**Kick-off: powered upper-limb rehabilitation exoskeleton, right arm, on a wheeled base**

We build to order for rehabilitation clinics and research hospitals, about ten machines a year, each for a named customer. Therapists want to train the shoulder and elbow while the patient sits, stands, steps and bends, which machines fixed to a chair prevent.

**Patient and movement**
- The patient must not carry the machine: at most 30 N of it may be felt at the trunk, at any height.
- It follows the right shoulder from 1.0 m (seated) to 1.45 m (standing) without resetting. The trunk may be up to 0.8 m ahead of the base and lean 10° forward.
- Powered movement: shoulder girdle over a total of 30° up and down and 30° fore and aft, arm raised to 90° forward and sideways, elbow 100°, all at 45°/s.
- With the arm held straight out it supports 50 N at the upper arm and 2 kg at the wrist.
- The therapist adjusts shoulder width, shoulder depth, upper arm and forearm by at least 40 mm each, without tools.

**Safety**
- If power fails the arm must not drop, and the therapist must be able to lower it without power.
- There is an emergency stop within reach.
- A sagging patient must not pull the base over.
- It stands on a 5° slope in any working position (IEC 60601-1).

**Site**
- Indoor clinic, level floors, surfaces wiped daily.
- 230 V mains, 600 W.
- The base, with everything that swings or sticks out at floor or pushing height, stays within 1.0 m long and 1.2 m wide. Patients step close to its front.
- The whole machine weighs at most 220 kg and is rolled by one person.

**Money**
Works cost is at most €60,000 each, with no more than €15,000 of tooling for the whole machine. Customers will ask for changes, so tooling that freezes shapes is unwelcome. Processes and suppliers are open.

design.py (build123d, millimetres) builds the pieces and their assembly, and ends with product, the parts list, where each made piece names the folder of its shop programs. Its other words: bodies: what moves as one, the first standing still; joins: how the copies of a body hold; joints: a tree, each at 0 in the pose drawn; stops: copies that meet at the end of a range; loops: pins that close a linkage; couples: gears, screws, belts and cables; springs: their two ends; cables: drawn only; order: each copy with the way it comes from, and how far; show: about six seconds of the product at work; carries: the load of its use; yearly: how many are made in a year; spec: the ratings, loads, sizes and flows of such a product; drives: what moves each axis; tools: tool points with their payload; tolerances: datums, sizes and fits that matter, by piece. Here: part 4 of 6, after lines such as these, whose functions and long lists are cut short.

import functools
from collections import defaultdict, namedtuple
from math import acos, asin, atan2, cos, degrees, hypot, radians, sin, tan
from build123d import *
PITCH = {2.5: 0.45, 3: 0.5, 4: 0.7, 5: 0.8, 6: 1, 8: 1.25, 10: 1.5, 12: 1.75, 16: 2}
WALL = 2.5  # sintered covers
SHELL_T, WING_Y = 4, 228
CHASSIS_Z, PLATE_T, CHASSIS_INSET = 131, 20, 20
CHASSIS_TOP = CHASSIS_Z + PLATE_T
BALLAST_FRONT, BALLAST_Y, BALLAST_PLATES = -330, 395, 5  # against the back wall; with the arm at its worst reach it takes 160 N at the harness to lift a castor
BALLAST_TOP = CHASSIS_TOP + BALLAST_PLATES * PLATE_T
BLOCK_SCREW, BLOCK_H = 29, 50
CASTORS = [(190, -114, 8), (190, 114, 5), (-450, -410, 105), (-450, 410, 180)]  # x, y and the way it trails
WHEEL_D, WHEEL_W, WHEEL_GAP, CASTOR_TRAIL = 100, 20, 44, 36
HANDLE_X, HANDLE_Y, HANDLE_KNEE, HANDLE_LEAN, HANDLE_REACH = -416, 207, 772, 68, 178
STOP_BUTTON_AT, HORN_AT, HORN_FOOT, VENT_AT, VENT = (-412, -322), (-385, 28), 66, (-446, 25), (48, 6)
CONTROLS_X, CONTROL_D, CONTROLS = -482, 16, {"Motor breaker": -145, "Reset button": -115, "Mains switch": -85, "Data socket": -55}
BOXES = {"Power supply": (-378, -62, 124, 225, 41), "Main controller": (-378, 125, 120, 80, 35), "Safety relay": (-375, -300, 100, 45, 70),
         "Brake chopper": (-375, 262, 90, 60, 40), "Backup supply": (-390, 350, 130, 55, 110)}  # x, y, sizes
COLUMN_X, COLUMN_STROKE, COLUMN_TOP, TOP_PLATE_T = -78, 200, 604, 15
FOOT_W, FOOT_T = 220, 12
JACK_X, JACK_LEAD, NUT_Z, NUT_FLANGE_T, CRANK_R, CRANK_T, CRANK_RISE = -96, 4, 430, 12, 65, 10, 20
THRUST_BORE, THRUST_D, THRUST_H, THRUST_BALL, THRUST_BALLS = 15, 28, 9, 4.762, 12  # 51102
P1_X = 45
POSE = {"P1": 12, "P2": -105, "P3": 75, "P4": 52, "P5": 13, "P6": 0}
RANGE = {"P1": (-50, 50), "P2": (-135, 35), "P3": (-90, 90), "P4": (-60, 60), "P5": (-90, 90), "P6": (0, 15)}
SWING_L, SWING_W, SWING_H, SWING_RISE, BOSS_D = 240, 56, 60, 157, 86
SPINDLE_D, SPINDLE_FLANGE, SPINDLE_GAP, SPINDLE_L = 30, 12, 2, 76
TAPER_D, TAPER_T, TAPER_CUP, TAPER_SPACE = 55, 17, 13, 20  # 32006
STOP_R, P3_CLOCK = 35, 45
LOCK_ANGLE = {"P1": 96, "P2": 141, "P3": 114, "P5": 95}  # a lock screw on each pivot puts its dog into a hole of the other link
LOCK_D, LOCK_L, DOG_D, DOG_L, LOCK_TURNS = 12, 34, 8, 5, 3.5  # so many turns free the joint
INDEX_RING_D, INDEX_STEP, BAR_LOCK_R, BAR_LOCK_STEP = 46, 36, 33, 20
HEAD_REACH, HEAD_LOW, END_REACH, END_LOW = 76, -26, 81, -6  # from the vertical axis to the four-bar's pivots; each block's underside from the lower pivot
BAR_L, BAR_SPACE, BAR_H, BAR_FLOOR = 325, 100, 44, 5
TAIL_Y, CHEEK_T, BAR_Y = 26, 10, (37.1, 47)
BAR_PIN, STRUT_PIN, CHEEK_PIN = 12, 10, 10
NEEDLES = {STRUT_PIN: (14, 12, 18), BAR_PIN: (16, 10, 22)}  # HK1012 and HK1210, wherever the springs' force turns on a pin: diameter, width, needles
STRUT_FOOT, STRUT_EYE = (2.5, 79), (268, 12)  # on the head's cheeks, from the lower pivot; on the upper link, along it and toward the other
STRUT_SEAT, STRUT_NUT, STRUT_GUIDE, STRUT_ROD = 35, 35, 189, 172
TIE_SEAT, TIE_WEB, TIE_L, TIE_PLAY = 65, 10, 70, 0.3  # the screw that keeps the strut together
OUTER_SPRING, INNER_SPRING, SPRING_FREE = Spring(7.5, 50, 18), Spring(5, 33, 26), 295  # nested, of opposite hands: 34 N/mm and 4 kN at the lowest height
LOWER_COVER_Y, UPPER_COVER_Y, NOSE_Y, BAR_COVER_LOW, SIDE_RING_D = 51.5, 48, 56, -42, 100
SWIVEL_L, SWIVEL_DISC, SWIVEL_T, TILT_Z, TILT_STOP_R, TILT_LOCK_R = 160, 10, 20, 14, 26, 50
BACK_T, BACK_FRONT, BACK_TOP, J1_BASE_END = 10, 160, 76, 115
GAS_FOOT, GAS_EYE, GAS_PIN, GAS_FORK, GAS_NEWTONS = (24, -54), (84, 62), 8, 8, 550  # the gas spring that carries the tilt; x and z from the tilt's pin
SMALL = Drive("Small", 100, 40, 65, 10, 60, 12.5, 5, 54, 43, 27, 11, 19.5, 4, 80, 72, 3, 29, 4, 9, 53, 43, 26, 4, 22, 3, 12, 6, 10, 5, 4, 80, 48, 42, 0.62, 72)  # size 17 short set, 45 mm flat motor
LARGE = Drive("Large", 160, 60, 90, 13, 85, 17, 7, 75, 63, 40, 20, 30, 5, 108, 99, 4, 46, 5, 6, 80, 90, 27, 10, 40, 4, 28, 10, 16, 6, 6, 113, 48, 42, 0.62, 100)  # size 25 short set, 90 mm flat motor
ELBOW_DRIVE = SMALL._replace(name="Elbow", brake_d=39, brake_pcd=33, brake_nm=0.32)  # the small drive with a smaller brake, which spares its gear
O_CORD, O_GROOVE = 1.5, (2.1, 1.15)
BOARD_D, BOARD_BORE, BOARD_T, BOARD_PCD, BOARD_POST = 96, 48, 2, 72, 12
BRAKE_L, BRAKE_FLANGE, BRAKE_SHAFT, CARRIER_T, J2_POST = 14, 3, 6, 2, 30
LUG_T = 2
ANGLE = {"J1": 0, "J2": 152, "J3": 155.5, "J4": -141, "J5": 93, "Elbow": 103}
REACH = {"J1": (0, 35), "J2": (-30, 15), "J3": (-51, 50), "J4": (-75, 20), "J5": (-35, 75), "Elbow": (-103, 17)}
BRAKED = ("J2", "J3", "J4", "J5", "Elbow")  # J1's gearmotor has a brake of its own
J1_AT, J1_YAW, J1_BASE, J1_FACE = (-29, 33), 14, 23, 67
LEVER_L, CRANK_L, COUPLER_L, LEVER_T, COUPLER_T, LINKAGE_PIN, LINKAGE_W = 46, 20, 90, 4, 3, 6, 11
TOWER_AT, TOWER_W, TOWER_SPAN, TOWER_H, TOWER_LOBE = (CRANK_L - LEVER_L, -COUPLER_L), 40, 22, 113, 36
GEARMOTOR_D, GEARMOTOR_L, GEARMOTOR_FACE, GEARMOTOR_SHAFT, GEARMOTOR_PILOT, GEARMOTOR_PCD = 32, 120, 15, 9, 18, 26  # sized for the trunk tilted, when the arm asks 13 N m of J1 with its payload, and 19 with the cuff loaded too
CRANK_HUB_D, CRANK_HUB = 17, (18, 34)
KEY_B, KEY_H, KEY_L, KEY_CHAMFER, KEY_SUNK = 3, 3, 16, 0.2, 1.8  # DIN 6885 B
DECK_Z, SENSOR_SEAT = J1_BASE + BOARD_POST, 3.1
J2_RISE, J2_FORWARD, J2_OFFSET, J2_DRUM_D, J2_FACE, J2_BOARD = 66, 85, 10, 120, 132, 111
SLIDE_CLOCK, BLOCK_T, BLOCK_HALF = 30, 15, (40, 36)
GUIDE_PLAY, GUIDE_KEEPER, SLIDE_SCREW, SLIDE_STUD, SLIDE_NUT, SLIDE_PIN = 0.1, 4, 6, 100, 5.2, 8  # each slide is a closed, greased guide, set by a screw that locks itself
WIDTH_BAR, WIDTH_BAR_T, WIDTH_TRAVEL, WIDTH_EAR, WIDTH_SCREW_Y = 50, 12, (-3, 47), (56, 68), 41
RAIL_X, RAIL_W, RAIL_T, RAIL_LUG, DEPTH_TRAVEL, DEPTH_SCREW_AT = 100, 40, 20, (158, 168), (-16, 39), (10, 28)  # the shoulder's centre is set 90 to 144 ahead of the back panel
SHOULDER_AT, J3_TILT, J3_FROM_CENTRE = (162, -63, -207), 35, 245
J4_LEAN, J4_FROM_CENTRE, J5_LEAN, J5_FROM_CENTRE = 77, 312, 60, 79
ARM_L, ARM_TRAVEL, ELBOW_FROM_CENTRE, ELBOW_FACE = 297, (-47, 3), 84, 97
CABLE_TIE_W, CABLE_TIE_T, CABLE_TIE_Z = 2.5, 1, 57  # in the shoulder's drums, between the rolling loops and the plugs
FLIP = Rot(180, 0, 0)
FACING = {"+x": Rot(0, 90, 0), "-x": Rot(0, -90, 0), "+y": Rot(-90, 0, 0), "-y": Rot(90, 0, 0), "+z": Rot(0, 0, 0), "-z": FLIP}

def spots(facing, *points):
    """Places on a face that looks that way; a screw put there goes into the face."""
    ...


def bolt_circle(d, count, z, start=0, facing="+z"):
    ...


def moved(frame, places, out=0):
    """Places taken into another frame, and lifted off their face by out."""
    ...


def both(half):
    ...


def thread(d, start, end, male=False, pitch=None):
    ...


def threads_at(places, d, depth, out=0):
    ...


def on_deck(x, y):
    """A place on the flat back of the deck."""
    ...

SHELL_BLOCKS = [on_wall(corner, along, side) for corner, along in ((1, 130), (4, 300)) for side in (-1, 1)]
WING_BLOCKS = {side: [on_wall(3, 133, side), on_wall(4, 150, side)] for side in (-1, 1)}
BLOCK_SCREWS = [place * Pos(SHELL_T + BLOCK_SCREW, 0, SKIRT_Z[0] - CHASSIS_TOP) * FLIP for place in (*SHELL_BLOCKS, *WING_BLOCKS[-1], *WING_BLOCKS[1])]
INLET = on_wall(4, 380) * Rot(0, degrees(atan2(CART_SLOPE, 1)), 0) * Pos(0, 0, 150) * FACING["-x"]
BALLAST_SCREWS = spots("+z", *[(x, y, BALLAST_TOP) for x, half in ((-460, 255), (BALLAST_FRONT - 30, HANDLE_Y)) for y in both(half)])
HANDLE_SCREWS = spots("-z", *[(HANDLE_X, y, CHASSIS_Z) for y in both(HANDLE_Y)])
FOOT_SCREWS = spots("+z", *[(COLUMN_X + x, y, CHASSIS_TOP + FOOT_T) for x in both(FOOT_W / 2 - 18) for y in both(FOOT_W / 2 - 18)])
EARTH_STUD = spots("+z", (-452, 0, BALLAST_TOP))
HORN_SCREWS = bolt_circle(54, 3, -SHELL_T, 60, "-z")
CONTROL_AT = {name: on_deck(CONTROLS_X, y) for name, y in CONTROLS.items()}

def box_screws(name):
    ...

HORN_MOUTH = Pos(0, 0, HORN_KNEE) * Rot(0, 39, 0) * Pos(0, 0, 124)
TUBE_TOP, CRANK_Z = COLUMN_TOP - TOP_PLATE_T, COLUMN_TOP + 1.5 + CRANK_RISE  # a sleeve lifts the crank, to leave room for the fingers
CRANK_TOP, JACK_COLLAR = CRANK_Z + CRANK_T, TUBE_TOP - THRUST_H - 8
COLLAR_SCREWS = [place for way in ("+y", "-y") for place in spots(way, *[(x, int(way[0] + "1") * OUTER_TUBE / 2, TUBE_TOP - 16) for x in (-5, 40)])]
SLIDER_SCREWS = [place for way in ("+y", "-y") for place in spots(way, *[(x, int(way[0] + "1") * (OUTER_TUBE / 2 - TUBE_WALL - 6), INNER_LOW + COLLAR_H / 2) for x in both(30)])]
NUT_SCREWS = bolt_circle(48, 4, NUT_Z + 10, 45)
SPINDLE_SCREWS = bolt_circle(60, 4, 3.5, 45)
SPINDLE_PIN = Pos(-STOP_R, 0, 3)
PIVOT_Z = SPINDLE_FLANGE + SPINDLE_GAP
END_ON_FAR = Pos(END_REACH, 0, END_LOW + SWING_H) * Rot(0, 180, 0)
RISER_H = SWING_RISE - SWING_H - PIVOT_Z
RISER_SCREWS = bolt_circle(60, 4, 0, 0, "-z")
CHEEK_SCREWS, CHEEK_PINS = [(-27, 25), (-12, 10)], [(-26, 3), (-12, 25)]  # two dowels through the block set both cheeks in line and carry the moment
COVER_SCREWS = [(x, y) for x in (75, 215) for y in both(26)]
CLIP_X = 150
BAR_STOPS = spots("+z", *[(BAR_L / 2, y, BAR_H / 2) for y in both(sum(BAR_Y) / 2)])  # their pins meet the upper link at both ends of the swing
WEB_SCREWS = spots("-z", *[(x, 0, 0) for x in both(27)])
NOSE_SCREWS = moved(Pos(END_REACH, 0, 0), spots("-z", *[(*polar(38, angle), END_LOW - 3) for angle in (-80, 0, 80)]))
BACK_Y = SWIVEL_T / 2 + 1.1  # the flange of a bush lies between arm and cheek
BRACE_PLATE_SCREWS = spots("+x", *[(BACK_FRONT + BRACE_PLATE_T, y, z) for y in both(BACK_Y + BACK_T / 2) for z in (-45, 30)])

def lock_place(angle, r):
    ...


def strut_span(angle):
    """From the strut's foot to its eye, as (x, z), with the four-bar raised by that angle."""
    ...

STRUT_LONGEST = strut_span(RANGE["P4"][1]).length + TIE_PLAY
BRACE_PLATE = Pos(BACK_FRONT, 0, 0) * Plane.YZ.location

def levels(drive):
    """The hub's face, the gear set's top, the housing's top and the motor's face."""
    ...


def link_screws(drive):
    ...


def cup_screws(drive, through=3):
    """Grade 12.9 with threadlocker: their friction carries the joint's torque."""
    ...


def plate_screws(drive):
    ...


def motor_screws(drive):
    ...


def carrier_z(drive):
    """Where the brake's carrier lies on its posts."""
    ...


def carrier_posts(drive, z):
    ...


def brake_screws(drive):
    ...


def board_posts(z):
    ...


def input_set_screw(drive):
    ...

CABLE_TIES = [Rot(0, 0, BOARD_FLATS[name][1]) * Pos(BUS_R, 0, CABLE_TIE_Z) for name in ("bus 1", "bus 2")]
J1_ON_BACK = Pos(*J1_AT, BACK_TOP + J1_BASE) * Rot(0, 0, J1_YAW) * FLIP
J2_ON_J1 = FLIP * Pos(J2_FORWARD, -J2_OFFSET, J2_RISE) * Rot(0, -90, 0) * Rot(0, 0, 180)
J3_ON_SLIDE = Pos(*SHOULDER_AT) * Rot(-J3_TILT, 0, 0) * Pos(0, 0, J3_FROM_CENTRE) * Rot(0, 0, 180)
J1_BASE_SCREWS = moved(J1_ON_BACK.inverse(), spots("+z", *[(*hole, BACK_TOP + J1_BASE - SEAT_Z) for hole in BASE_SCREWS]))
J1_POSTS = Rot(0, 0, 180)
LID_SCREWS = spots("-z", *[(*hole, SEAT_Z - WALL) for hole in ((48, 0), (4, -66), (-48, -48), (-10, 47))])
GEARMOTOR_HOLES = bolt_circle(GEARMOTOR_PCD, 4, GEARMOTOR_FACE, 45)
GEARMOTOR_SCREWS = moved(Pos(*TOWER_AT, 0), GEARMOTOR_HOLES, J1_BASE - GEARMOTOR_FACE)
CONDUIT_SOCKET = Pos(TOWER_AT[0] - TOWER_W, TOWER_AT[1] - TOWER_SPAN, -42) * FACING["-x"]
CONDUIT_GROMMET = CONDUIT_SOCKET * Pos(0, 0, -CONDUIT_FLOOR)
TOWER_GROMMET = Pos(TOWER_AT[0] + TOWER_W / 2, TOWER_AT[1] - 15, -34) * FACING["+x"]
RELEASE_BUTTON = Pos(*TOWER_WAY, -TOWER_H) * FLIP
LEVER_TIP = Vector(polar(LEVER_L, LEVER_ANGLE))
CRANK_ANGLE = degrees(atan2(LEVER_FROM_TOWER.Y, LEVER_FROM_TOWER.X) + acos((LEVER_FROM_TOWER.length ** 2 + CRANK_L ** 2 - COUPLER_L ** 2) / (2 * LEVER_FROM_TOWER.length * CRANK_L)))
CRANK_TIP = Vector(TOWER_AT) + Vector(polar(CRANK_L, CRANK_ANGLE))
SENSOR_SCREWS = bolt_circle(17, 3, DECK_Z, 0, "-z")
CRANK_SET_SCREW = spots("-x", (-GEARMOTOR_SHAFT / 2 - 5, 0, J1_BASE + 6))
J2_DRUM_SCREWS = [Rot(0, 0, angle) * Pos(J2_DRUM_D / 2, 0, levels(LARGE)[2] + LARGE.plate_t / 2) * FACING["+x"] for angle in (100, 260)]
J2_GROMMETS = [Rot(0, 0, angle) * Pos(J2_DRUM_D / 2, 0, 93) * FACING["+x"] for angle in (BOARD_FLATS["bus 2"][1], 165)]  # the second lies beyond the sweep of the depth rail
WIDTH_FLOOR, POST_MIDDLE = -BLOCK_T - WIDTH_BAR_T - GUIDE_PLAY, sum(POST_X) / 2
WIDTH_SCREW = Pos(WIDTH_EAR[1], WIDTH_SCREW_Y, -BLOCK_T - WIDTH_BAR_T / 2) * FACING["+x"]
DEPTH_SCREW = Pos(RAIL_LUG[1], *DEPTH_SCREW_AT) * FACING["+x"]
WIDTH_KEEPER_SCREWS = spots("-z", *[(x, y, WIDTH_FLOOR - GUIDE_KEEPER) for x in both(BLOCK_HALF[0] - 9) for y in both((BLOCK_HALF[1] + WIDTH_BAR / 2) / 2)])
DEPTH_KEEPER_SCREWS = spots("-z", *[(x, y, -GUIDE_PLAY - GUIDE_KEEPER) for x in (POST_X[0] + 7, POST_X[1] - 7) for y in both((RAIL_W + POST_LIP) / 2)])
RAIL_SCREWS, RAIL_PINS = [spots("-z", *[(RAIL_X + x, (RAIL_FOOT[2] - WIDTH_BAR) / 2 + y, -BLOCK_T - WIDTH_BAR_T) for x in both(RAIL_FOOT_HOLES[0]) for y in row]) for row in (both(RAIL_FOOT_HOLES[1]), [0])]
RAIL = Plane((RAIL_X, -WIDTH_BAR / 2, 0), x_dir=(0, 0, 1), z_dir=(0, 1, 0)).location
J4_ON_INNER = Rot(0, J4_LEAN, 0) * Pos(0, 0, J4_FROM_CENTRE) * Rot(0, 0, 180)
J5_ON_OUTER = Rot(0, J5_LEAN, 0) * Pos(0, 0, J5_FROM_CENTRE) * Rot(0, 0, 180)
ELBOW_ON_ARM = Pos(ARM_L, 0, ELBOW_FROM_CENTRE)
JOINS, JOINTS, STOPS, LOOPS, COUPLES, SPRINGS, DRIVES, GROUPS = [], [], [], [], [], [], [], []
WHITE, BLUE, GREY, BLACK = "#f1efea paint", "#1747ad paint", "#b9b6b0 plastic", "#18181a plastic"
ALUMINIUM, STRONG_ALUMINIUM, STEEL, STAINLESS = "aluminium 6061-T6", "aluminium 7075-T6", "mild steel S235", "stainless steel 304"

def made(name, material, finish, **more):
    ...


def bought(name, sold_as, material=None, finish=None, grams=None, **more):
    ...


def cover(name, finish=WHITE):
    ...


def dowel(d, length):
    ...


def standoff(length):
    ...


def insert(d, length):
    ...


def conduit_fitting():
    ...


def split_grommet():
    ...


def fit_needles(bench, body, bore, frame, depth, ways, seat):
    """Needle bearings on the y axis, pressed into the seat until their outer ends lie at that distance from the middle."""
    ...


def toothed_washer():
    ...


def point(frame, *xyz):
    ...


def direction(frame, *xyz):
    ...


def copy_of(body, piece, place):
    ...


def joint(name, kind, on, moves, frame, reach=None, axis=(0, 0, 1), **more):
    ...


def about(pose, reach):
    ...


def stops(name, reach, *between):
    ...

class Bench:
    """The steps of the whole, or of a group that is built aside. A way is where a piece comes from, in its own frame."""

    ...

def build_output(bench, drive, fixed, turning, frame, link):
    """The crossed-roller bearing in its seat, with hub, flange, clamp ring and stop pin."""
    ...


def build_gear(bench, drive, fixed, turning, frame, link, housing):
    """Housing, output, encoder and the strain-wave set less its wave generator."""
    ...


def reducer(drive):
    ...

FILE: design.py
def build_motor(bench, drive, name, fixed, frame, cup, turning):
    """The motor on its plate with the wave generator; it lists the joint, its rotor and its drive."""
    size, small, rotor_body = drive.name, drive is SMALL, f"{name} rotor"
    sold_as = "flat brushless motor 45 mm, 24 V 80 W, 0.17 N m, " if small else "flat brushless motor 90 mm, 24 V 90 W, 0.44 N m, "
    sold_as += "with Hall sensors, encoder and thermistor" + ", and a second shaft end" * (name in BRAKED)
    motor = f"{size if name in BRAKED else name} motor"
    shaft, mounting = frame * Rot(0, 0, 180), threads_at(bolt_circle(drive.motor_pcd, 3, levels(drive)[3], 0, "-z"), drive.motor_screw, 7.5)
    stator = copy_of(fixed, bought(f"{motor} stator", sold_as, "steel", "aluminium", 90 if small else 360, threads=mounting), frame)
    rotor = copy_of(rotor_body, bought(f"{motor} rotor", sold_as, "steel", "bright steel", 60 if small else 240), shaft)
    bench.step([stator, rotor], frame)
    bench.screws(fixed, "Sunk", drive.motor_screw, 12 if small else 16, frame, motor_screws(drive))
    wave = Bench(f"{name} wave generator")
    plug = wave.put(rotor_body, bought(f"{size} wave generator", reducer(drive), "bearing steel", "bright steel", 35 if small else 80), frame)
    wave.put(rotor_body, made(f"{size} input hub", "stainless steel 303", "stainless steel"), shaft, press=plug)
    bench.take(wave, frame, (0, 0, -1))
    bench.screws(rotor_body, "Set", 3, 5, shaft, input_set_screw(drive), 70)
    bench.put(fixed, bought(f"{size} O-ring", f"ORING {drive.gear_d + 1.5:g}x{O_CORD}"), frame * Pos(0, 0, levels(drive)[2] + O_GROOVE[1] / 2), (0, 0, -1))
    joint(name, "hinge", fixed, turning, frame, REACH[name])
    joint(rotor_body, "hinge", fixed, rotor_body, frame)
    COUPLES.append({"follows": rotor_body, "drive": name, "ratio": -drive.ratio, "between": [plug, cup], "unit": True})
    DRIVES.append({"joint": name, "by": [stator, rotor], "rated": 13 if small else 47, "peak": 37 if small else 120, "speed": 45, "brake": name in BRAKED})


def build_small_drive(name, fixed, turning, frame, housing="Small housing", plate="Motor plate"):
    bench, motor = Bench(f"{name} drive"), Bench(f"{name} motor")
    cup = build_gear(bench, SMALL, fixed, turning, frame, frame * Rot(0, 0, ANGLE[name]), housing)
    motor.put(fixed, made(plate, STRONG_ALUMINIUM, "aluminium"), frame)
    build_motor(motor, SMALL, name, fixed, frame, cup, turning)
    bench.take(motor, frame)
    bench.screws(fixed, "Cap", 4, 14, frame, plate_screws(SMALL))
    return bench


def fit_stop_plate(bench, name, turning, link):
    bench.put(turning, made(f"{name} stop plate", STRONG_ALUMINIUM, "aluminium"), link, (0, 0, -1))


def lay_board(bench, body, frame, z):
    bench.put(body, made("Driver board", "FR4", "green"), frame * Pos(0, 0, z + BOARD_T) * FLIP, (0, 0, -1))


def fit_board(bench, body, frame, z):
    lay_board(bench, body, frame, z)
    bench.screws(body, "Cap", 3, 6, frame, board_posts(z + BOARD_T))


def fit_brake(bench, drive, name, body, frame, post):
    """On the motor's second shaft end. Its hub centres the carrier before that is screwed down."""
    size, small, z = drive.name, drive is ELBOW_DRIVE, carrier_z(drive)
    sold_as = f"spring-applied brake {drive.brake_nm} N m, 24 V 5 W, bore {BRAKE_SHAFT}, {drive.brake_d} x {BRAKE_L}"
    bench.put_all(body, standoff(post), moved(frame, carrier_posts(drive, z - post)))
    bench.put(body, made(f"{size} brake carrier", STAINLESS, "stainless steel"), frame)
    bench.step([copy_of(body, bought(f"{size} brake body", sold_as, "steel", "zinc steel", 74 if small else 112), frame),
                copy_of(f"{name} rotor", bought(f"{size} brake disc", sold_as, "steel", "black steel", 6 if small else 9), frame * Rot(0, 0, 180))], frame)
    bench.screws(body, "Cap", 2.5, 5, frame, brake_screws(drive), 20)
    bench.screws(body, "Cap", 3, 6, frame, carrier_posts(drive, z + CARRIER_T))


def fit_cap(bench, body, frame, face, drum):
    ring = bench.put(body, cover("Cap ring", BLUE), frame * Pos(0, 0, face), snap=drum)
    bench.put(body, cover("Cap disc"), frame * Pos(0, 0, face), glue=ring)


def close_drive(bench, name, body, frame, face, drum):
    """Driver board, brake and cap of a small drive whose drum is on."""
    z = levels(SMALL)[3] + LUG_T
    bench.put_all(body, standoff(BOARD_POST), moved(frame, board_posts(z)))
    if name in BRAKED:
        tie = bought("Cable tie", f"cable tie {CABLE_TIE_W} x 100, nylon, 80 N", "pa66", BLACK, 0.3, flexible=True)
        for place, holder in zip(CABLE_TIES * (name != "Elbow"), [drum] * 2 if isinstance(drum, str) else drum):  # at the elbow a grommet grips the bus
            bench.steps.append({"put": [loop := copy_of(body, tie, frame * place)], "in_place": "tied"})
            JOINS.append([loop, holder, "tie"])
        lay_board(bench, body, frame, z + BOARD_POST)
        fit_brake(bench, ELBOW_DRIVE if name == "Elbow" else SMALL, name, body, frame, BOARD_POST)
    else:
        fit_board(bench, body, frame, z + BOARD_POST)
    fit_cap(bench, body, frame, face, drum)


# ---------------------------------------------------------------- cart and support arm, in the order of assembly

COLUMN, JACK = Pos(COLUMN_X, 0, 0), Pos(JACK_X, 0, 0)
P1 = Pos(P1_X, 0, COLUMN_TOP)
SWING_1 = P1 * Rot(0, 0, POSE["P1"]) * Pos(0, 0, PIVOT_Z)
P2 = SWING_1 * Pos(SWING_L, 0, SWING_H + RISER_H)
SWING_2 = P2 * Rot(0, 0, POSE["P2"]) * Pos(0, 0, PIVOT_Z)
P3 = SWING_2 * Pos(SWING_L, 0, SWING_H) * Rot(0, 0, P3_CLOCK)
HEAD_BLOCK = P3 * Rot(0, 0, POSE["P3"] - P3_CLOCK) * Pos(0, 0, PIVOT_Z)
NEAR = HEAD_BLOCK * Pos(HEAD_REACH, 0, -HEAD_LOW)
LOWER_BAR = NEAR * Rot(0, -POSE["P4"], 0)
UPPER_BAR = Pos(0, 0, BAR_SPACE) * LOWER_BAR * FLIP
FAR = LOWER_BAR * Pos(BAR_L, 0, 0) * Rot(0, POSE["P4"], 0)
END_BLOCK = FAR * END_ON_FAR
SWIVEL = FAR * Pos(END_REACH, 0, END_LOW + SWING_H + PIVOT_Z) * Rot(0, 0, POSE["P5"])
BACK = SWIVEL * Pos(SWIVEL_L, 0, SWIVEL_DISC + TILT_Z)
STRUT_SPAN = strut_span(POSE["P4"])
STRUT = NEAR * Pos(STRUT_FOOT[0], 0, STRUT_FOOT[1]) * Rot(0, degrees(atan2(STRUT_SPAN.X, STRUT_SPAN.Y)), 0)
STRUT_END = STRUT * Pos(0, 0, STRUT_SPAN.length)
GAS_SPAN = Vector(GAS_EYE) - Vector(GAS_FOOT)
GAS = BACK * Pos(GAS_FOOT[0], 0, GAS_FOOT[1]) * Rot(0, degrees(atan2(GAS_SPAN.X, GAS_SPAN.Y)), 0)
GAS_END = GAS * Pos(0, 0, GAS_SPAN.length)
UPRIGHT = Rot(90, 0, 0)  # stands a flat piece on its edge


def build_castor(shop, k, x, y, trail):
    sold_as = "twin wheel castor 100 mm with brake, stem M12, 100 kg rolling, 200 kg standing"
    stem, swivel, wheels = Pos(x, y, CHASSIS_Z), f"castor {k}", f"wheels {k}"
    axle = stem * Rot(0, 0, trail) * Pos(CASTOR_TRAIL, 0, WHEEL_D / 2 - CHASSIS_Z)
    parts = [copy_of("frame", bought("Castor stem", sold_as, "steel", "zinc steel", 90, threads=[thread(12, (0, 0, 0), (0, 0, 18), True)]), stem),
             copy_of(swivel, bought("Castor body", sold_as, "PA6", "#a9a8a4 plastic", 230), stem * Rot(0, 0, trail))]
    parts.append(copy_of(wheels, bought("Castor wheels", sold_as, "PA6", "#e9e7e2 plastic", 150), axle * FACING["+y"]))
    parts += [copy_of(wheels, bought("Castor tyre", sold_as, "TPU", "#77787a plastic", 65), axle * FACING[way] * Pos(0, 0, WHEEL_GAP / 2)) for way in ("+y", "-y")]
    shop.step(parts, stem, (0, 0, -1), 25)
    joint(swivel, "hinge", "frame", swivel, stem)
    joint(wheels, "hinge", swivel, wheels, axle, axis=(0, 1, 0))


def build_shell(name, blocks):
    bench = Bench(name.lower())
    shell = bench.put("frame", made(name, "ABS", WHITE), Pos())
    for place in blocks:
        lug = bench.put("frame", cover("Shell block", GREY), place * Pos(SHELL_T, 0, 0), (1, 0, 0), 20, glue=shell)
        bench.put("frame", insert(6, 12), place * Pos(SHELL_T + BLOCK_SCREW, 0, 0) * FLIP, travel=15, press=lug)
    return bench


def bonded_screws(bench, length, places):
    """M10 screws on toothed washers, which bite through the coat and carry the earth on."""
    bench.put_all("frame", toothed_washer(), places, travel=10)
    bench.screws("frame", "Cap", 10, length, Pos(), moved(Pos(), places, 1))


def fit_control(bench, body, name, place):
    button = "panel push button 16 mm, momentary, 24 V 3 A"
    sold_as = {"Motor breaker": "thermal circuit breaker 15 A 32 V, push to reset", "Reset button": button, "Release button": button,
               "Mains switch": "panel push switch 16 mm, latching, two poles, 250 V 5 A", "Data socket": "panel socket M12 for Ethernet, isolated"}[name]
    case = bought(name, sold_as, "PA6", BLACK, 18, threads=[thread(CONTROL_D, (0, 0, 0), (0, 0, -14), True, 1)])
    if name == "Data socket":
        bench.put(body, case, place, travel=45)
    else:
        parts = bench.unit(place, (body, case), (name.lower(), bought(f"{name} head", sold_as, "PA6", BLACK, 1)), travel=45)
        joint(name.lower(), "slide", body, name.lower(), place, (-3, 0), holds_by=parts[::-1])


def control_nut():
    return bought("Control nut", "panel nut M16 x 1", "brass", "nickel", 3, threads=[thread(CONTROL_D, (0, 0, 0), (0, 0, 3), pitch=1)])


def build_cart(shop):
    shop.put("frame", made("Chassis", ALUMINIUM, "dark grey paint"), Pos())
    shop.put("frame", made("Skirt", "ABS", BLUE), Pos(), (0, 0, -1), 60)
    for k, castor in enumerate(CASTORS, 1):
        build_castor(shop, k, *castor)
    for layer in range(BALLAST_PLATES):
        shop.put("frame", made("Ballast plate", STEEL, "dark grey paint"), Pos(0, 0, CHASSIS_TOP + layer * PLATE_T))
    bonded_screws(shop, 120, BALLAST_SCREWS)
    units = {"Power supply": ("medical power supply 230 V to 24 V, 600 W, fused", 1600), "Main controller": ("real-time controller 24 V 10 W with CAN, logic output fused at 2 A", 350),
             "Safety relay": ("two-channel safety relay 24 V, monitored reset, contacts 25 A", 280), "Brake chopper": ("brake chopper 27 V, 300 W peak", 250),
             "Backup supply": ("uninterruptible supply 24 V 3 A with its 1.2 Ah sealed lead battery, charger, fuse and low-battery contact", 1500)}
    for name, (sold_as, grams) in units.items():
        housing = ("PA6", GREY) if name == "Safety relay" else ("aluminium", "aluminium")
        shop.put("frame", bought(name, sold_as, *housing, grams), Pos(*BOXES[name][:2], BALLAST_TOP))
        shop.screws("frame", "Cap", 4, 10, Pos(), box_screws(name))
    shop.put("frame", bought("Toothed washer", "toothed lock washer 4.3 x 8, DIN 6798 A", "steel", "zinc steel", 0.2), EARTH_STUD[0])  # under the terminal, where it bites into the plate
    shop.put("frame", bought("Earth terminal", "ring terminal M4, 1.5 mm2", "copper", "tin", 0.5), Pos(0, 0, 0.5) * EARTH_STUD[0])
    shop.screws("frame", "Cap", 4, 10, Pos(0, 0, 1.5), EARTH_STUD)

    base = Bench("column base")  # TIG welded; the seams bear under 25 MPa, so the metal beside them may stay soft
    foot = base.put("frame", made("Column foot", ALUMINIUM, WHITE), COLUMN)
    pipe = base.put("frame", made("Standpipe", ALUMINIUM, WHITE), JACK * Pos(0, 0, CHASSIS_TOP + FOOT_T), weld=foot)
    base.put("frame", made("Nut flange", ALUMINIUM, WHITE), JACK, weld=pipe)
    base.put("frame", made("Outer tube", ALUMINIUM, WHITE), COLUMN, travel=300, weld=foot)
    shop.take(base, Pos())
    bonded_screws(shop, 30, FOOT_SCREWS)
    sold_as = "lead screw Tr20x4 with flanged bronze nut, self-locking"  # its supplier machines the ends and fits the two collars, drawn as part of it
    nut, screw = shop.unit(JACK, ("frame", bought("Jack nut", sold_as, "bronze", "bronze", 290, threads=[thread(20, (0, 0, NUT_Z - 30), (0, 0, NUT_Z + 10), pitch=JACK_LEAD)])),
                           ("jack", bought("Jack screw", sold_as, "steel", "bright steel", 1050, threads=[
                               thread(20, (0, 0, NUT_Z - 30 - COLUMN_STROKE), (0, 0, JACK_COLLAR), True, JACK_LEAD), thread(6, (0, 0, CRANK_TOP), (0, 0, CRANK_TOP - 16))])), travel=420)
    shop.screws("frame", "Cap", 5, 20, JACK, NUT_SCREWS)
    sold_as = f"thrust ball bearing 51102, {THRUST_BORE} x {THRUST_D} x {THRUST_H}"
    parts = (("jack", "Thrust shaft washer", 9.1, Pos(0, 0, -THRUST_H)), ("thrust balls", "Thrust balls", 6, Pos(0, 0, -THRUST_H / 2)), ("column", "Thrust housing washer", 8.9, FLIP))
    shop.step([copy_of(body, bought(name, sold_as, "bearing steel 100Cr6", "ground steel", grams), JACK * Pos(0, 0, TUBE_TOP) * place) for body, name, grams, place in parts], JACK)

    centre = build_shell("Centre shell", SHELL_BLOCKS)
    centre.put("frame", made("Column surround", "ABS", WHITE), Pos(), glue="Centre shell-1")
    for name, place in CONTROL_AT.items():
        fit_control(centre, "frame", name, place)
    centre.put_all("frame", control_nut(), moved(Pos(), CONTROL_AT.values(), -SHELL_T - 3), (0, 0, -1))
    outlet = Bench("horn")
    horn = outlet.put("frame", cover("Horn"), on_deck(*HORN_AT))
    outlet.put_all("frame", insert(4, 8), moved(on_deck(*HORN_AT), HORN_SCREWS, -SHELL_T), press=horn)
    outlet.put("frame", conduit_fitting(), on_deck(*HORN_AT) * HORN_MOUTH, travel=20, glue=horn)
    centre.take(outlet, on_deck(*HORN_AT))
    centre.put("frame", bought("Mains inlet", "mains inlet 250 V 16 A, round, locking, M24", "PA6", BLACK, 30, threads=[thread(24, (0, 0, 0), (0, 0, -14), True, 1.5)]), INLET)
    centre.put("frame", bought("Inlet nut", "panel nut M24 x 1.5", "PA6", BLACK, 3, threads=[thread(24, (0, 0, 0), (0, 0, 5), pitch=1.5)]), INLET * Pos(0, 0, -SHELL_T - 5), (0, 0, -1))
    centre.screws("frame", "Button", 4, 12, on_deck(*HORN_AT), HORN_SCREWS)
    shop.take(centre, Pos(), travel=500)
    right = build_shell("Right wing", WING_BLOCKS[-1])
    button, sold_as = on_deck(*STOP_BUTTON_AT), "emergency stop button 40 mm, two NC contacts, 24 V 3 A"
    right.put("frame", bought("Legend plate", "legend plate for a stop button, 22 mm", "PVC", "#e6d21c plastic", 12), button)
    case, head = right.unit(button * Pos(0, 0, 1.5), ("frame", bought("Stop button body", sold_as, "PA6", BLACK, 50, threads=[thread(22, (0, 0, 0), (0, 0, -16), True, 1)])),
                            ("stop button", bought("Stop button head", sold_as, "PA6", "#d8262a plastic", 15)), travel=60)
    right.put("frame", bought("Button nut", "panel nut M22 x 1", "PA6", BLACK, 3, threads=[thread(22, (0, 0, 0), (0, 0, 5), pitch=1)]), button * Pos(0, 0, -SHELL_T - 5), (0, 0, -1), 50)
    joint("stop button", "slide", "frame", "stop button", button, (-4, 0), holds_by=[head, case])
    shop.take(right, Pos(), travel=500)
    shop.take(build_shell("Left wing", WING_BLOCKS[1]), Pos(), travel=500)
    washer = bought("Large washer", "large washer 6.6 x 22 x 2, DIN 440", "steel", "zinc steel", 5.4)
    shop.put_all("frame", washer, BLOCK_SCREWS, travel=10)
    shop.screws("frame", "Cap", 6, 35, Pos(), moved(Pos(), BLOCK_SCREWS, 2))
    bow = Bench("handle")
    tube_ = bow.put("frame", made("Handle", STEEL, "#1b5fd6 paint"), Pos())
    bow.put_all("frame", made("Handle plug", STEEL, "#1b5fd6 paint"), spots("+z", *[(HANDLE_X, y, CHASSIS_TOP) for y in both(HANDLE_Y)]), (0, 0, -1), weld=tube_)
    shop.take(bow, Pos(), travel=540)
    bonded_screws(shop, 40, HANDLE_SCREWS)

    mast = Bench("inner column")
    plate = mast.put("column", made("Top plate", STEEL, WHITE), COLUMN)
    mast.put("column", made("Inner tube", STEEL, WHITE), COLUMN, (0, 0, -1), weld=plate)
    mast.put("column", bush(THRUST_BORE, 9), JACK * Pos(0, 0, COLUMN_TOP), press=plate)
    collar = mast.put("frame", made("Column collar", "acetal (POM)", "white plastic"), COLUMN, (0, 0, -1), 430)
    mast.put("column", made("Column slider", "acetal (POM)", "white plastic"), COLUMN, (0, 0, -1), 50)
    mast.screws("column", "Cap", 5, 10, COLUMN, SLIDER_SCREWS)
    shop.take(mast, Pos(), travel=460)
    shop.screws("frame", "Button", 4, 14, COLUMN, COLLAR_SCREWS)
    shop.put("jack", bought("Crank sleeve", f"spacer sleeve 15.1 x 22 x {CRANK_RISE}", "stainless steel", "stainless steel", 32), JACK * Pos(0, 0, CRANK_Z - CRANK_RISE))
    shop.put("jack", made("Crank", STAINLESS, "stainless steel"), JACK)
    shop.put("jack", washer, JACK * Pos(0, 0, CRANK_TOP))
    shop.screws("jack", "Button", 6, 12, JACK, [Pos(0, 0, CRANK_TOP + 2)])
    grip = bought("Crank grip", "revolving handle 18 x 56, M6", "PA6", BLACK, 28, threads=[thread(6, (0, 0, 0), (0, 0, -9), True)])
    shop.put("jack", grip, JACK * Pos(CRANK_R, 0, CRANK_TOP))
    joint("column", "slide", "frame", "column", COLUMN, (0, COLUMN_STROKE))
    joint("jack", "hinge", "column", "jack", JACK, (0, COLUMN_STROKE / JACK_LEAD * 360))
    joint("thrust balls", "hinge", "column", "thrust balls", JACK * Pos(0, 0, TUBE_TOP))
    COUPLES.append({"follows": "column", "drive": "jack", "ratio": JACK_LEAD / 360, "between": [nut, screw]})
    STOPS.extend([{"joint": "column", "at": 0, "between": [plate, collar]}, {"joint": "column", "at": COLUMN_STROKE, "between": [screw, nut]}])


def bush(bore, length):
    return bought(f"Bush {bore}x{length}", f"flanged composite bush {bore} x {bore + 2} x {length}, flange {bore + 8}", "steel strip with bronze and PTFE lining", "tin-plated steel", round(0.037 * bore * length, 1))


def fit_spindle(bench, body, frame):
    spindle = bench.put(body, made("Spindle", "alloy steel 42CrMo4", "zinc steel", threads=[
        thread(SPINDLE_D, (0, 0, SPINDLE_L - 7.5), (0, 0, SPINDLE_L), True, 1.5), thread(8, (STOP_R, 0, 0), (STOP_R, 0, SPINDLE_FLANGE))]), frame)
    return spindle, bench.put(body, dowel(6, 16), frame * SPINDLE_PIN, press=spindle)


def fit_taper(bench, fixed, turning, place, way):
    sold_as = "taper roller bearing 32006, 30 x 55 x 17"
    bench.unit(place, (turning, bought("Taper cup", sold_as, "bearing steel", "ground steel", 55)), (fixed, bought("Taper cone", sold_as, "bearing steel", "ground steel", 115)), way=way, travel=70)


def close_pivot(bench, spindle_body, boss_body, frame):
    """The outer bearing, its lock nut and the cap, on the spindle that stands at frame."""
    seat = frame * Pos(0, 0, PIVOT_Z + TAPER_T + TAPER_SPACE)
    fit_taper(bench, spindle_body, boss_body, seat, (0, 0, 1))
    bench.put(spindle_body, bought("Lock nut", "bearing lock nut KM6, M30 x 1.5, self-locking", "steel", "zinc steel", 43, threads=[thread(SPINDLE_D, (0, 0, 0), (0, 0, 7), pitch=1.5)]), seat * Pos(0, 0, TAPER_T), travel=12)
    bench.put(spindle_body, cover("Pivot cap"), frame, travel=10)
    bench.screws(spindle_body, "Sunk", 5, 12, frame, [Pos(0, 0, SPINDLE_L + 5)])


def open_pivot(bench, spindle_body, boss_body, frame, screw):
    """The spindle with its stop pin, inner bearing and index ring."""
    spindle, pin = fit_spindle(bench, spindle_body, frame)
    bench.screws(spindle_body, "Cap", 8, screw, frame, SPINDLE_SCREWS)
    fit_taper(bench, spindle_body, boss_body, frame * Pos(0, 0, PIVOT_Z + TAPER_T) * FLIP, (0, 0, -1))
    boss = frame * Pos(0, 0, PIVOT_Z)
    ring = bench.put(spindle_body, made("Index ring", "alloy steel 42CrMo4", "zinc steel"), boss, travel=50)
    bench.put(spindle_body, dowel(DOG_D, 40), boss * lock_place(0, -20), travel=45, press=spindle)
    return ring, pin


def lock_thread(place, length):
    """Runs out from where the lock screw's shoulder seats."""
    return threads_at([place * FLIP], LOCK_D, length, -1)


def boss_thread(pivot):
    return lock_thread(lock_place(LOCK_ANGLE[pivot], INDEX_RING_D / 2), (BOSS_D - INDEX_RING_D) / 2 - 1)


def hand_screw(name, body, place, d):
    joint(name, "screw", body, name, place, (0, 360 * 12), pitch=PITCH[d], comes_out=True)


def passive(bench, name, on, moves, frame, lock, stop, axis=(0, 0, 1), balanced_by=None, brake=(), kind=("Lock screw", "alloy steel 42CrMo4", "blackened steel")):
    """A free joint of the support arm. lock: the body that its lock screw turns in, that screw's place, and the copy with the holes."""
    reach, (body, place, holed), lock_body = about(POSE[name], RANGE[name]), lock, f"{name} lock"
    screw = bench.put(lock_body, made(*kind, threads=[thread(LOCK_D, (0, 0, 0), (0, 0, LOCK_L - 4), True)]), place)
    joint(name, "hinge", on, moves, frame, reach, axis, after=dict.fromkeys([lock_body, *brake], 360 * LOCK_TURNS), holds_by=balanced_by or [screw, holed])
    hand_screw(lock_body, body, place, LOCK_D)
    stops(name, reach, *stop)


def boss_lock(pivot, body, frame, ring):
    return body, frame * lock_place(LOCK_ANGLE[pivot], INDEX_RING_D / 2), ring


def fit_cheeks(bench, body, frame, block_, left_piece):
    """On a pivot block whose lower pivot is at frame; x points along the four-bar."""
    left = bench.put(body, made(left_piece, STRONG_ALUMINIUM, "aluminium"), frame * Pos(0, TAIL_Y + CHEEK_T, 0) * UPRIGHT, (0, 0, -1))
    right = bench.put(body, made("Right cheek", STRONG_ALUMINIUM, "aluminium"), frame * Pos(0, -TAIL_Y, 0) * UPRIGHT)
    for x, z in CHEEK_PINS:
        bench.put(body, dowel(CHEEK_PIN, 70), frame * Pos(x, -35, z) * FACING["+y"], travel=75, press=[left, block_, right])
    for way in ("+y", "-y"):
        bench.screws(body, "Sunk", 6, 20, frame, spots(way, *[(x, int(way[0] + "1") * (TAIL_Y + CHEEK_T), z) for x, z in CHEEK_SCREWS]))
    return {"+y": left, "-y": right}


def bar_with_bushes(name, material, frame, bushed, **more):
    bench = Bench(name)
    link = bench.put(name, made(name.capitalize(), material, WHITE, **more), frame)
    bench.put_all(name, bush(BAR_PIN, 9), [frame * Pos(x, 0, 0) * FACING[way] * Pos(0, 0, BAR_Y[0]) * FLIP for x in bushed for way in ("+y", "-y")], travel=12, press=link)
    return bench, link


def fit_bar_pins(bench, body, frame, cheeks, z):
    for way, cheek in cheeks.items():
        bench.put(body, dowel(BAR_PIN, 20), frame * Pos(0, 0, z) * FACING[way] * Pos(0, 0, TAIL_Y), travel=25, press=cheek)


def fit_clip(bench, body, place, length):
    bench.put(body, cover("Conduit clip", BLACK), place)
    bench.screws(body, "Button", 5, length, place, [Pos(0, 0, 4)])


def build_support(shop):
    ring, pin = open_pivot(shop, "column", "swing 1", P1, 16)
    first = Bench("first swing link")
    link = first.put("swing 1", made("First swing link", ALUMINIUM, WHITE, threads=boss_thread("P1")), SWING_1)
    riser = SWING_1 * Pos(SWING_L, 0, SWING_H)
    first.put("swing 1", made("Riser", ALUMINIUM, WHITE), riser)
    first.screws("swing 1", "Cap", 8, 80, SWING_1 * Pos(SWING_L, 0, 0), RISER_SCREWS)
    shop.take(first, P1, travel=70)
    close_pivot(shop, "column", "swing 1", P1)
    passive(shop, "P1", "column", "swing 1", P1, boss_lock("P1", "swing 1", SWING_1, ring), (link, pin))

    ring, pin = open_pivot(shop, "swing 1", "swing 2", P2, 20)
    link = shop.put("swing 2", made("Second swing link", ALUMINIUM, WHITE, threads=boss_thread("P2")), SWING_2, travel=70)
    close_pivot(shop, "swing 1", "swing 2", P2)
    passive(shop, "P2", "swing 1", "swing 2", P2, boss_lock("P2", "swing 2", SWING_2, ring), (link, pin))
    fit_clip(shop, "swing 2", SWING_2 * Pos(70, 0, SWING_H), 12)

    ring, pin = open_pivot(shop, "swing 2", "head", P3, 20)
    head = shop.put("head", made("Head block", ALUMINIUM, WHITE, threads=boss_thread("P3")), HEAD_BLOCK, travel=70)
    close_pivot(shop, "swing 2", "head", P3)
    grip = P3 * Pos(STOP_R, 0, PIVOT_Z - 78) * FLIP  # its tip drags on the head, to steady it between the lock's holes
    shop.put("P3 brake", bought("Lock grip", "knurled grip knob 34 x 60, M8 x 78", "PA6", BLACK, 85, threads=[thread(8, (0, 0, 0), (0, 0, -78), True)]), grip, travel=80)
    hand_screw("P3 brake", "swing 2", grip, 8)
    passive(shop, "P3", "swing 2", "head", P3, boss_lock("P3", "head", HEAD_BLOCK, ring), (head, pin), brake=["P3 brake"])

    near, lock = fit_cheeks(shop, "head", NEAR, head, "Index cheek"), Pos(BAR_LOCK_R, TAIL_Y + CHEEK_T, 0) * FACING["+y"]
    lower, link = bar_with_bushes("lower bar", STRONG_ALUMINIUM, LOWER_BAR, (0, BAR_L), threads=lock_thread(lock, CHEEK_T))
    stop = lower.put_all("lower bar", dowel(6, 16), moved(LOWER_BAR, BAR_STOPS, -10), press=link)[0]
    shop.take(lower, NEAR, (1, 0, 0))
    fit_bar_pins(shop, "head", NEAR, near, 0)
    strut = Bench("strut")
    rod = strut.put("strut rod", made("Strut rod", "steel C45", "zinc steel", threads=[thread(16, (0, 0, -58), (0, 0, -15), True)]), STRUT_END)
    fit_needles(strut, "strut rod", STRUT_PIN, STRUT_END, NEEDLES[STRUT_PIN][1], ["+y", "-y"], rod)
    nut = strut.put("strut rod", made("Strut nut", "brass C360", "brass", threads=[thread(16, (0, 0, -6), (0, 0, 14))]), STRUT_END * Pos(0, 0, -STRUT_NUT), (0, 0, -1), 160)
    springs = [strut.put("strut tube", made(f"{which} balance spring", "spring steel", "blackened steel"), STRUT * Pos(0, 0, STRUT_SEAT), (0, 0, -1), 150) for which in ("Inner", "Outer")]
    guide = strut.put("strut tube", made("Strut tube", STRONG_ALUMINIUM, "aluminium"), STRUT, (0, 0, -1), 200)
    # a bench press closes the strut until the tie screw is in. From then on it is a captive unit, whose pins are free of load with the four-bar at its top stop
    tie = strut.screws("strut rod", "Cap", 8, TIE_L, STRUT, spots("-z", (0, 0, TIE_SEAT - STRUT_LONGEST + STRUT_SPAN.length)), 150)[0]
    JOINS.append([tie, "Strut rod-1", "glue"])  # its head clamps nothing, so it is set in thread-locking compound
    fit_needles(strut, "strut tube", STRUT_PIN, STRUT, OUTER_SPRING.d / 2 - 1.5, ["+y", "-y"], guide)
    shop.take(strut, STRUT)
    shop.put("head", dowel(STRUT_PIN, 70), STRUT * FACING["+y"] * Pos(0, 0, -35), travel=75, press=list(near.values()))
    upper, top = bar_with_bushes("upper bar", ALUMINIUM, UPPER_BAR, (BAR_L,))
    fit_needles(upper, "upper bar", BAR_PIN, UPPER_BAR, BAR_Y[1] - 0.1, ["+y", "-y"], top)
    shop.take(upper, UPPER_BAR, (0, 0, -1), 80)
    fit_bar_pins(shop, "head", NEAR, near, BAR_SPACE)
    shop.put("upper bar", dowel(STRUT_PIN, 90), STRUT_END * FACING["+y"] * Pos(0, 0, -45), travel=95, press=top)
    end = Bench("end block")
    block_ = end.put("end block", made("End block", ALUMINIUM, WHITE, threads=boss_thread("P5")), END_BLOCK)
    far = fit_cheeks(end, "end block", FAR * Rot(0, 0, 180), block_, "Left cheek")
    shop.take(end, FAR, (1, 0, 0))
    for z in (0, BAR_SPACE):
        fit_bar_pins(shop, "end block", FAR * Rot(0, 0, 180), far, z)

    shop.put("upper bar", cover("Upper bar cover"), UPPER_BAR, (0, 0, -1), 70)
    shop.screws("upper bar", "Button", 4, 8, UPPER_BAR, spots("-z", *[(*hole, -BAR_H / 2 - WALL) for hole in COVER_SCREWS]))
    fit_clip(shop, "upper bar", UPPER_BAR * Pos(CLIP_X, 0, -BAR_H / 2 - WALL) * FLIP, 12)
    skin = Bench("lower bar cover")
    shell = skin.put("lower bar", made("Lower bar cover", "PA12", WHITE), LOWER_BAR)
    skin.put_all("lower bar", cover("Side ring", BLUE), [LOWER_BAR * FACING[way] * Pos(0, 0, LOWER_COVER_Y + 3) for way in ("+y", "-y")], glue=shell)
    shop.take(skin, LOWER_BAR, (0, 0, -1), 110)
    shop.screws("lower bar", "Cap", 4, 8, LOWER_BAR, spots("-z", *[(*hole, -BAR_H / 2 - 3) for hole in COVER_SCREWS]))
    # the springs carry the exoskeleton to within 20 N at every height, and the wearer moves it; the lock sets it in steps, and shears before the cart can tip
    passive(shop, "P4", "head", "lower bar", NEAR, ("lower bar", LOWER_BAR * lock, near["+y"]), (stop, top), (0, -1, 0), [springs[1], nut], kind=("Shear screw", "brass C360", "brass"))
    joint("end pivot", "hinge", "lower bar", "end block", FAR, axis=(0, 1, 0))
    joint("upper pivot", "hinge", "head", "upper bar", UPPER_BAR, axis=(0, 1, 0))
    joint("strut foot", "hinge", "head", "strut tube", STRUT, axis=(0, 1, 0))
    joint("strut", "slide", "strut tube", "strut rod", STRUT)
    for bodies, pivot in ((["upper bar", "end block"], FAR * Pos(0, 0, BAR_SPACE)), (["strut rod", "upper bar"], STRUT_END)):
        LOOPS.append({"between": bodies, "at": point(pivot, 0, 0, 0), "axis": direction(pivot, 0, 1, 0)})
    SPRINGS.extend({"copy": spring, "from": ["strut tube", point(STRUT, 0, 0, STRUT_SEAT)], "to": ["strut rod", point(STRUT_END, 0, 0, -STRUT_NUT)]} for spring in springs)

    nose = Bench("nose")
    shell = nose.put("end block", cover("Nose cover", BLUE), FAR)
    nose.put("end block", cover("Nose hood"), FAR, glue=shell)
    shop.take(nose, FAR, (1, 0, 0), 170)
    shop.screws("end block", "Button", 4, 10, FAR, NOSE_SCREWS)
    swivel = Bench("swivel")
    swivel.put("swivel", made("Swivel disc", STAINLESS, "stainless steel"), SWIVEL)
    arm = swivel.put("swivel", made("Swivel arm", STRONG_ALUMINIUM, "aluminium"), SWIVEL * Pos(0, SWIVEL_T / 2, SWIVEL_DISC) * UPRIGHT, (0, 1, 0))
    swivel.put_all("swivel", bush(BAR_PIN, 9), [BACK * FACING[way] * Pos(0, 0, SWIVEL_T / 2) for way in ("+y", "-y")], travel=12, press=arm)
    swivel.screws("swivel", "Sunk", 8, 25, SWIVEL, WEB_SCREWS)
    ring, pin = open_pivot(swivel, "swivel", "end block", SWIVEL * FLIP, 12)
    shop.take(swivel, SWIVEL, travel=90)
    close_pivot(shop, "swivel", "end block", SWIVEL * FLIP)
    passive(shop, "P5", "end block", "swivel", SWIVEL, boss_lock("P5", "end block", END_BLOCK, ring), (block_, pin))

    sold_as = f"gas spring 8/18 with eye and clevis, stroke 25, length 135, {GAS_NEWTONS} N"
    shop.step([copy_of("gas rod", bought("Gas spring rod", sold_as, "steel C35", "chrome", 70), GAS), copy_of("gas tube", bought("Gas spring tube", sold_as, STEEL, "black paint", 75), GAS_END)], GAS)
    shop.put("swivel", dowel(GAS_PIN, 16), GAS * FACING["+y"] * Pos(0, 0, -8), travel=25, press=arm)
    frame, tapped_hole = Bench("back frame"), [thread(LOCK_D, (0, -TILT_LOCK_R, 0), (0, -TILT_LOCK_R, BACK_T))]
    cheeks = [frame.put("back", made("Right back cheek", STRONG_ALUMINIUM, "aluminium"), BACK * Pos(0, -BACK_Y, 0) * UPRIGHT),
              frame.put("back", made("Left back cheek", STRONG_ALUMINIUM, "aluminium", threads=tapped_hole), BACK * Pos(0, BACK_Y + BACK_T, 0) * UPRIGHT, (0, 0, -1))]
    frame.put("back", made("Brace plate", ALUMINIUM, "aluminium"), BACK * BRACE_PLATE)
    frame.screws("back", "Sunk", 6, 16, BACK, BRACE_PLATE_SCREWS)
    shop.take(frame, BACK, (1, 0, 0))
    shop.put("back", dowel(BAR_PIN, 40), BACK * FACING["+y"] * Pos(0, 0, -20), travel=45, press=cheeks)
    shop.put("back", dowel(GAS_PIN, 40), GAS_END * FACING["+y"] * Pos(0, 0, -20), travel=45, press=cheeks)  # leaning back past the stop, with the gas spring right out
    stop = shop.put("back", dowel(8, 40), BACK * Pos(0, -20, -TILT_STOP_R) * FACING["+y"], travel=45, press=cheeks)
    # the lock screw holds the tilt at either end; unlocked, it floats on the gas spring, which carries the exoskeleton to within 2 N m and damps it
    passive(shop, "P6", "swivel", "back", BACK, ("back", BACK * Pos(0, SWIVEL_T / 2, -TILT_LOCK_R) * FACING["+y"], arm), (stop, arm), (0, 1, 0))
    joint("gas foot", "hinge", "swivel", "gas rod", GAS, axis=(0, 1, 0))
    joint("gas spring", "slide", "gas rod", "gas tube", GAS)
    LOOPS.append({"between": ["gas tube", "back"], "at": point(GAS_END, 0, 0, 0), "axis": direction(GAS_END, 0, 1, 0)})

# ---------------------------------------------------------------- exoskeleton, in the order of assembly

J1 = BACK * J1_ON_BACK
J2 = J1 * J2_ON_J1
SLIDE = J2 * Rot(0, 0, ANGLE["J2"] - SLIDE_CLOCK)
J3 = SLIDE * J3_ON_SLIDE
INNER_LINK = J3 * Rot(0, 0, ANGLE["J3"]) * Pos(0, 0, -J3_FROM_CENTRE)
J4 = INNER_LINK * J4_ON_INNER
OUTER_LINK = J4 * Rot(0, 0, ANGLE["J4"]) * Pos(0, 0, -J4_FROM_CENTRE)
J5 = OUTER_LINK * J5_ON_OUTER
ARM = J5 * Rot(0, 0, ANGLE["J5"]) * Pos(0, 0, -J5_FROM_CENTRE)
ELBOW = ARM * ELBOW_ON_ARM
FORE = ELBOW * Rot(0, 0, ANGLE["Elbow"]) * Pos(0, 0, -ELBOW_FROM_CENTRE)


def build_j1(shop):
    unit, tower, low = Bench("J1 unit"), J1 * Pos(*TOWER_AT, 0), levels(SMALL)[0]
    turned = tower * Rot(0, 0, CRANK_ANGLE)
    unit.put("back", made("J1 base", ALUMINIUM, WHITE), J1)
    build_output(unit, SMALL, "back", "scapula", J1, J1)
    sold_as = f"brushless gear motor {GEARMOTOR_D} mm, 24 V 60 W, 270 to 1, 8 N m, 12 N m peak, with Hall sensors, encoder and a spring-applied brake of 0.1 N m"
    motor = [copy_of("back", bought("Gearmotor body", sold_as, "steel", "black steel", 520, threads=threads_at(GEARMOTOR_HOLES, 3, 6)), tower),
             copy_of("J1 crank", bought("Gearmotor shaft", sold_as, "steel", "bright steel", 12), turned)]
    unit.step(motor, tower, (0, 0, -1))
    unit.screws("back", "Sunk", 3, 12, J1, GEARMOTOR_SCREWS)
    keyway = turned * Pos(GEARMOTOR_SHAFT / 2 - KEY_SUNK, 0, sum(CRANK_HUB) / 2) * FACING["+x"]
    unit.put("J1 crank", bought("Shaft key", "square-ended parallel key DIN6885 B 3 x 3 x 16, steel C45", "steel C45", "bright steel", 1.13), keyway, (-1, 0, 0), press=motor[1])
    linkage, span = Bench("J1 linkage"), CRANK_TIP - LEVER_TIP  # its pins are pressed in on the bench, where an anvil backs lever and crank
    coupler = J1 * Pos(LEVER_TIP) * Pos(0, 0, low + LEVER_T + 0.2) * Rot(0, 0, degrees(atan2(span.Y, span.X)))
    linkage.put("J1 coupler", made("J1 coupler", "phosphor bronze", "bronze"), coupler)
    for body, piece, material, place, tip in (("scapula", "J1 lever", STAINLESS, J1, LEVER_TIP), ("J1 crank", "J1 crank", "stainless steel 303", turned, CRANK_TIP)):
        seat = linkage.put(body, made(piece, material, "stainless steel"), place, (0, 0, -1))
        linkage.put(body, made("Linkage pin", "stainless steel 303", "stainless steel"), J1 * Pos(tip) * Pos(0, 0, low), press=seat)
    unit.take(linkage, J1)
    unit.screws("scapula", "Cap", SMALL.boss_screw, 10, J1, cup_screws(SMALL, LEVER_T))
    unit.screws("J1 crank", "Set", 5, 5, turned, CRANK_SET_SCREW)
    coupling = unit.put("scapula", made("Sensor coupling", "acetal (POM)", "white plastic", threads=[thread(5, (0, 0, low - 4), (0, 0, low + 0.4), True)]), J1)
    tub, sold_as = Bench("J1 tub"), "servo potentiometer 22 mm, 10k, single turn"
    shell = tub.put("back", cover("J1 tub"), J1)
    _, shaft = tub.unit(J1, ("back", bought("Sensor body", sold_as, "aluminium", "aluminium", 16, threads=threads_at(SENSOR_SCREWS, 2.5, 5, -WALL))), ("scapula", bought("Sensor shaft", sold_as, "steel", "bright steel", 1)))
    tub.screws("back", "Cap", 2.5, 6, J1, SENSOR_SCREWS)
    JOINS.append([shaft, coupling, "press"])
    unit.put_all("back", standoff(BOARD_POST), moved(J1 * J1_POSTS, board_posts(J1_BASE)))
    unit.take(tub, J1)
    unit.put_all("back", standoff(BOARD_POST), moved(J1 * J1_POSTS, board_posts(DECK_Z + WALL)))
    fit_board(unit, "back", J1 * J1_POSTS, DECK_Z + WALL + BOARD_POST)
    fit_cap(unit, "back", J1, J1_FACE, shell)
    top = Bench("J1 lid")
    lid = top.put("back", cover("J1 lid"), J1)
    top.put_all("back", split_grommet(), moved(J1, [TOWER_GROMMET, CONDUIT_GROMMET]), travel=30, press=lid)
    top.put("back", conduit_fitting(), J1 * CONDUIT_SOCKET, travel=20, glue=lid)
    fit_control(top, "back", "Release button", J1 * RELEASE_BUTTON)
    top.put("back", control_nut(), J1 * RELEASE_BUTTON * Pos(0, 0, -WALL - 3), (0, 0, -1))
    unit.take(top, J1, (0, 0, -1), 130)
    unit.screws("back", "Button", 3, 8, J1, LID_SCREWS)
    shop.take(unit, BACK)
    shop.screws("back", "Cap", 6, 25, J1, J1_BASE_SCREWS)
    joint("J1", "hinge", "back", "scapula", J1, REACH["J1"])
    joint("J1 crank", "hinge", "back", "J1 crank", tower)
    joint("J1 coupler", "hinge", "scapula", "J1 coupler", coupler)
    LOOPS.append({"between": ["J1 coupler", "J1 crank"], "at": point(coupler, COUPLER_L, 0, 0), "axis": direction(coupler, 0, 0, 1)})
    DRIVES.append({"joint": "J1", "by": motor, "rated": 17, "peak": 25, "speed": 45, "brake": True})


def fit_slide(bench, name, on, moves, frame, travel, bearer, place, lug, nut):
    """The slide with its screw, which turns at place in a lug of the body bearer and is kept there by two nuts locked together."""
    body, way = f"{name} screw", 1 if bearer == moves else -1
    knob = bought(f"Star knob M{SLIDE_SCREW}x{SLIDE_STUD}", f"star knob 32, M{SLIDE_SCREW} x {SLIDE_STUD}", "PA6", BLACK, 32, threads=[thread(SLIDE_SCREW, (0, 0, 0), (0, 0, -SLIDE_STUD), True)])
    for k in (1, 2):
        bench.put(body, bought(f"Nut M{SLIDE_SCREW}", f"ISO4032 M{SLIDE_SCREW}"), frame * place * Pos(0, 0, lug[0] - lug[1] - GUIDE_PLAY - k * SLIDE_NUT), (-1, 0, 0) if way < 0 else (0, 1, 0), 20)
    screw = bench.put(body, knob, frame * place, travel=SLIDE_STUD + 3)
    joint(name, "slide", on, moves, frame, travel, (1, 0, 0))
    joint(body, "hinge", bearer, body, frame * place, sorted(way * end * 360 / PITCH[SLIDE_SCREW] for end in travel))
    COUPLES.append({"follows": name, "drive": body, "ratio": way * PITCH[SLIDE_SCREW] / 360, "between": [nut, screw]})


def build_j2(shop):
    fit_stop_plate(shop, "J1", "scapula", J1)
    shop.put("scapula", made("J2 bracket", STRONG_ALUMINIUM, "aluminium"), J2, (-1, 0, 0))
    shop.screws("scapula", "Cap", 4, 30, J1, link_screws(SMALL))
    gear, link = Bench("J2 gear"), J2 * Rot(0, 0, ANGLE["J2"])
    cup = build_gear(gear, LARGE, "scapula", "slide block", J2, link, "Large housing")
    build_motor(shop, LARGE, "J2", "scapula", J2, cup, "slide block")
    shop.take(gear, J2, (0, 0, -1))
    shop.screws("scapula", "Cap", 4, 20, J2, plate_screws(LARGE))
    fit_brake(shop, LARGE, "J2", "scapula", J2, J2_POST)
    sleeve = Bench("J2 drum")
    drum = sleeve.put("scapula", cover("J2 drum"), J2)
    sleeve.put_all("scapula", insert(3, 5), moved(J2, board_posts(J2_BOARD)), press=drum)
    sleeve.put_all("scapula", split_grommet(), moved(J2, J2_GROMMETS), travel=10, press=drum)
    shop.take(sleeve, J2, travel=135)
    shop.screws("scapula", "Button", 4, 12, J2, J2_DRUM_SCREWS)
    fit_board(shop, "scapula", J2, J2_BOARD)
    fit_cap(shop, "scapula", J2, J2_FACE, drum)
    fit_stop_plate(shop, "J2", "slide block", link)
    guide = shop.put("slide block", made("Slide block", STRONG_ALUMINIUM, "aluminium"), SLIDE, (0, 0, -1))
    shop.screws("slide block", "Cap", 5, 30, link, link_screws(LARGE))
    pin = shop.put("slide block", dowel(SLIDE_PIN, 20), SLIDE * Pos(0, 0, -BLOCK_T - 10), (0, 0, -1), press=guide)
    slide = Bench("width slide")
    bar = slide.put("width slide", made("Width bar", STRONG_ALUMINIUM, "aluminium"), SLIDE)
    rail = slide.put("width slide", made("Depth rail", STRONG_ALUMINIUM, "aluminium"), SLIDE * RAIL, (1, 0, 0))
    slide.screws("width slide", "Cap", 6, 25, SLIDE, RAIL_SCREWS)
    for place in moved(SLIDE, RAIL_PINS, -WIDTH_BAR_T - 10):  # the dowels' holes are reamed through bar and rail together, once these are squared and screwed up
        slide.put("width slide", dowel(SLIDE_PIN, 20), place, travel=25, press=[bar, rail])
    shop.take(slide, SLIDE, (0, 0, -1), 170)
    shop.put("slide block", made("Width keeper", STRONG_ALUMINIUM, "aluminium"), SLIDE, (0, 0, -1))
    shop.screws("slide block", "Sunk", 5, 16, SLIDE, WIDTH_KEEPER_SCREWS)
    fit_slide(shop, "shoulder width", "slide block", "width slide", SLIDE, WIDTH_TRAVEL, "width slide", WIDTH_SCREW, WIDTH_EAR, guide)
    stops("shoulder width", WIDTH_TRAVEL, pin, bar)
    rider = Bench("J3 post")
    post = rider.put("depth slide", made("J3 post", ALUMINIUM, "aluminium"), SLIDE * RAIL)
    pin = rider.put("depth slide", dowel(SLIDE_PIN, 20), SLIDE * RAIL * Pos(POST_MIDDLE, 0, RAIL_T - 10), (0, 0, -1), press=post)
    shop.take(rider, SLIDE * RAIL)
    shop.put("depth slide", made("Depth keeper", STRONG_ALUMINIUM, "aluminium"), SLIDE * RAIL, (0, 0, -1))
    shop.screws("depth slide", "Sunk", 5, 16, SLIDE * RAIL, DEPTH_KEEPER_SCREWS)
    fit_slide(shop, "shoulder depth", "width slide", "depth slide", SLIDE * RAIL, DEPTH_TRAVEL, "width slide", DEPTH_SCREW, RAIL_LUG, post)
    stops("shoulder depth", DEPTH_TRAVEL, pin, rail)


def fit_link(bench, axis, body, piece, frame, radius):
    """Screws a link to the output of a small drive whose mating face lies at radius in the link's frame."""
    mating = frame * Pos(0, 0, radius)
    fit_stop_plate(bench, axis, body, mating)
    link = bench.put(body, piece, frame, (0, 0, -1))
    bench.screws(body, "Cap", 4, 30, mating, link_screws(SMALL))
    return link
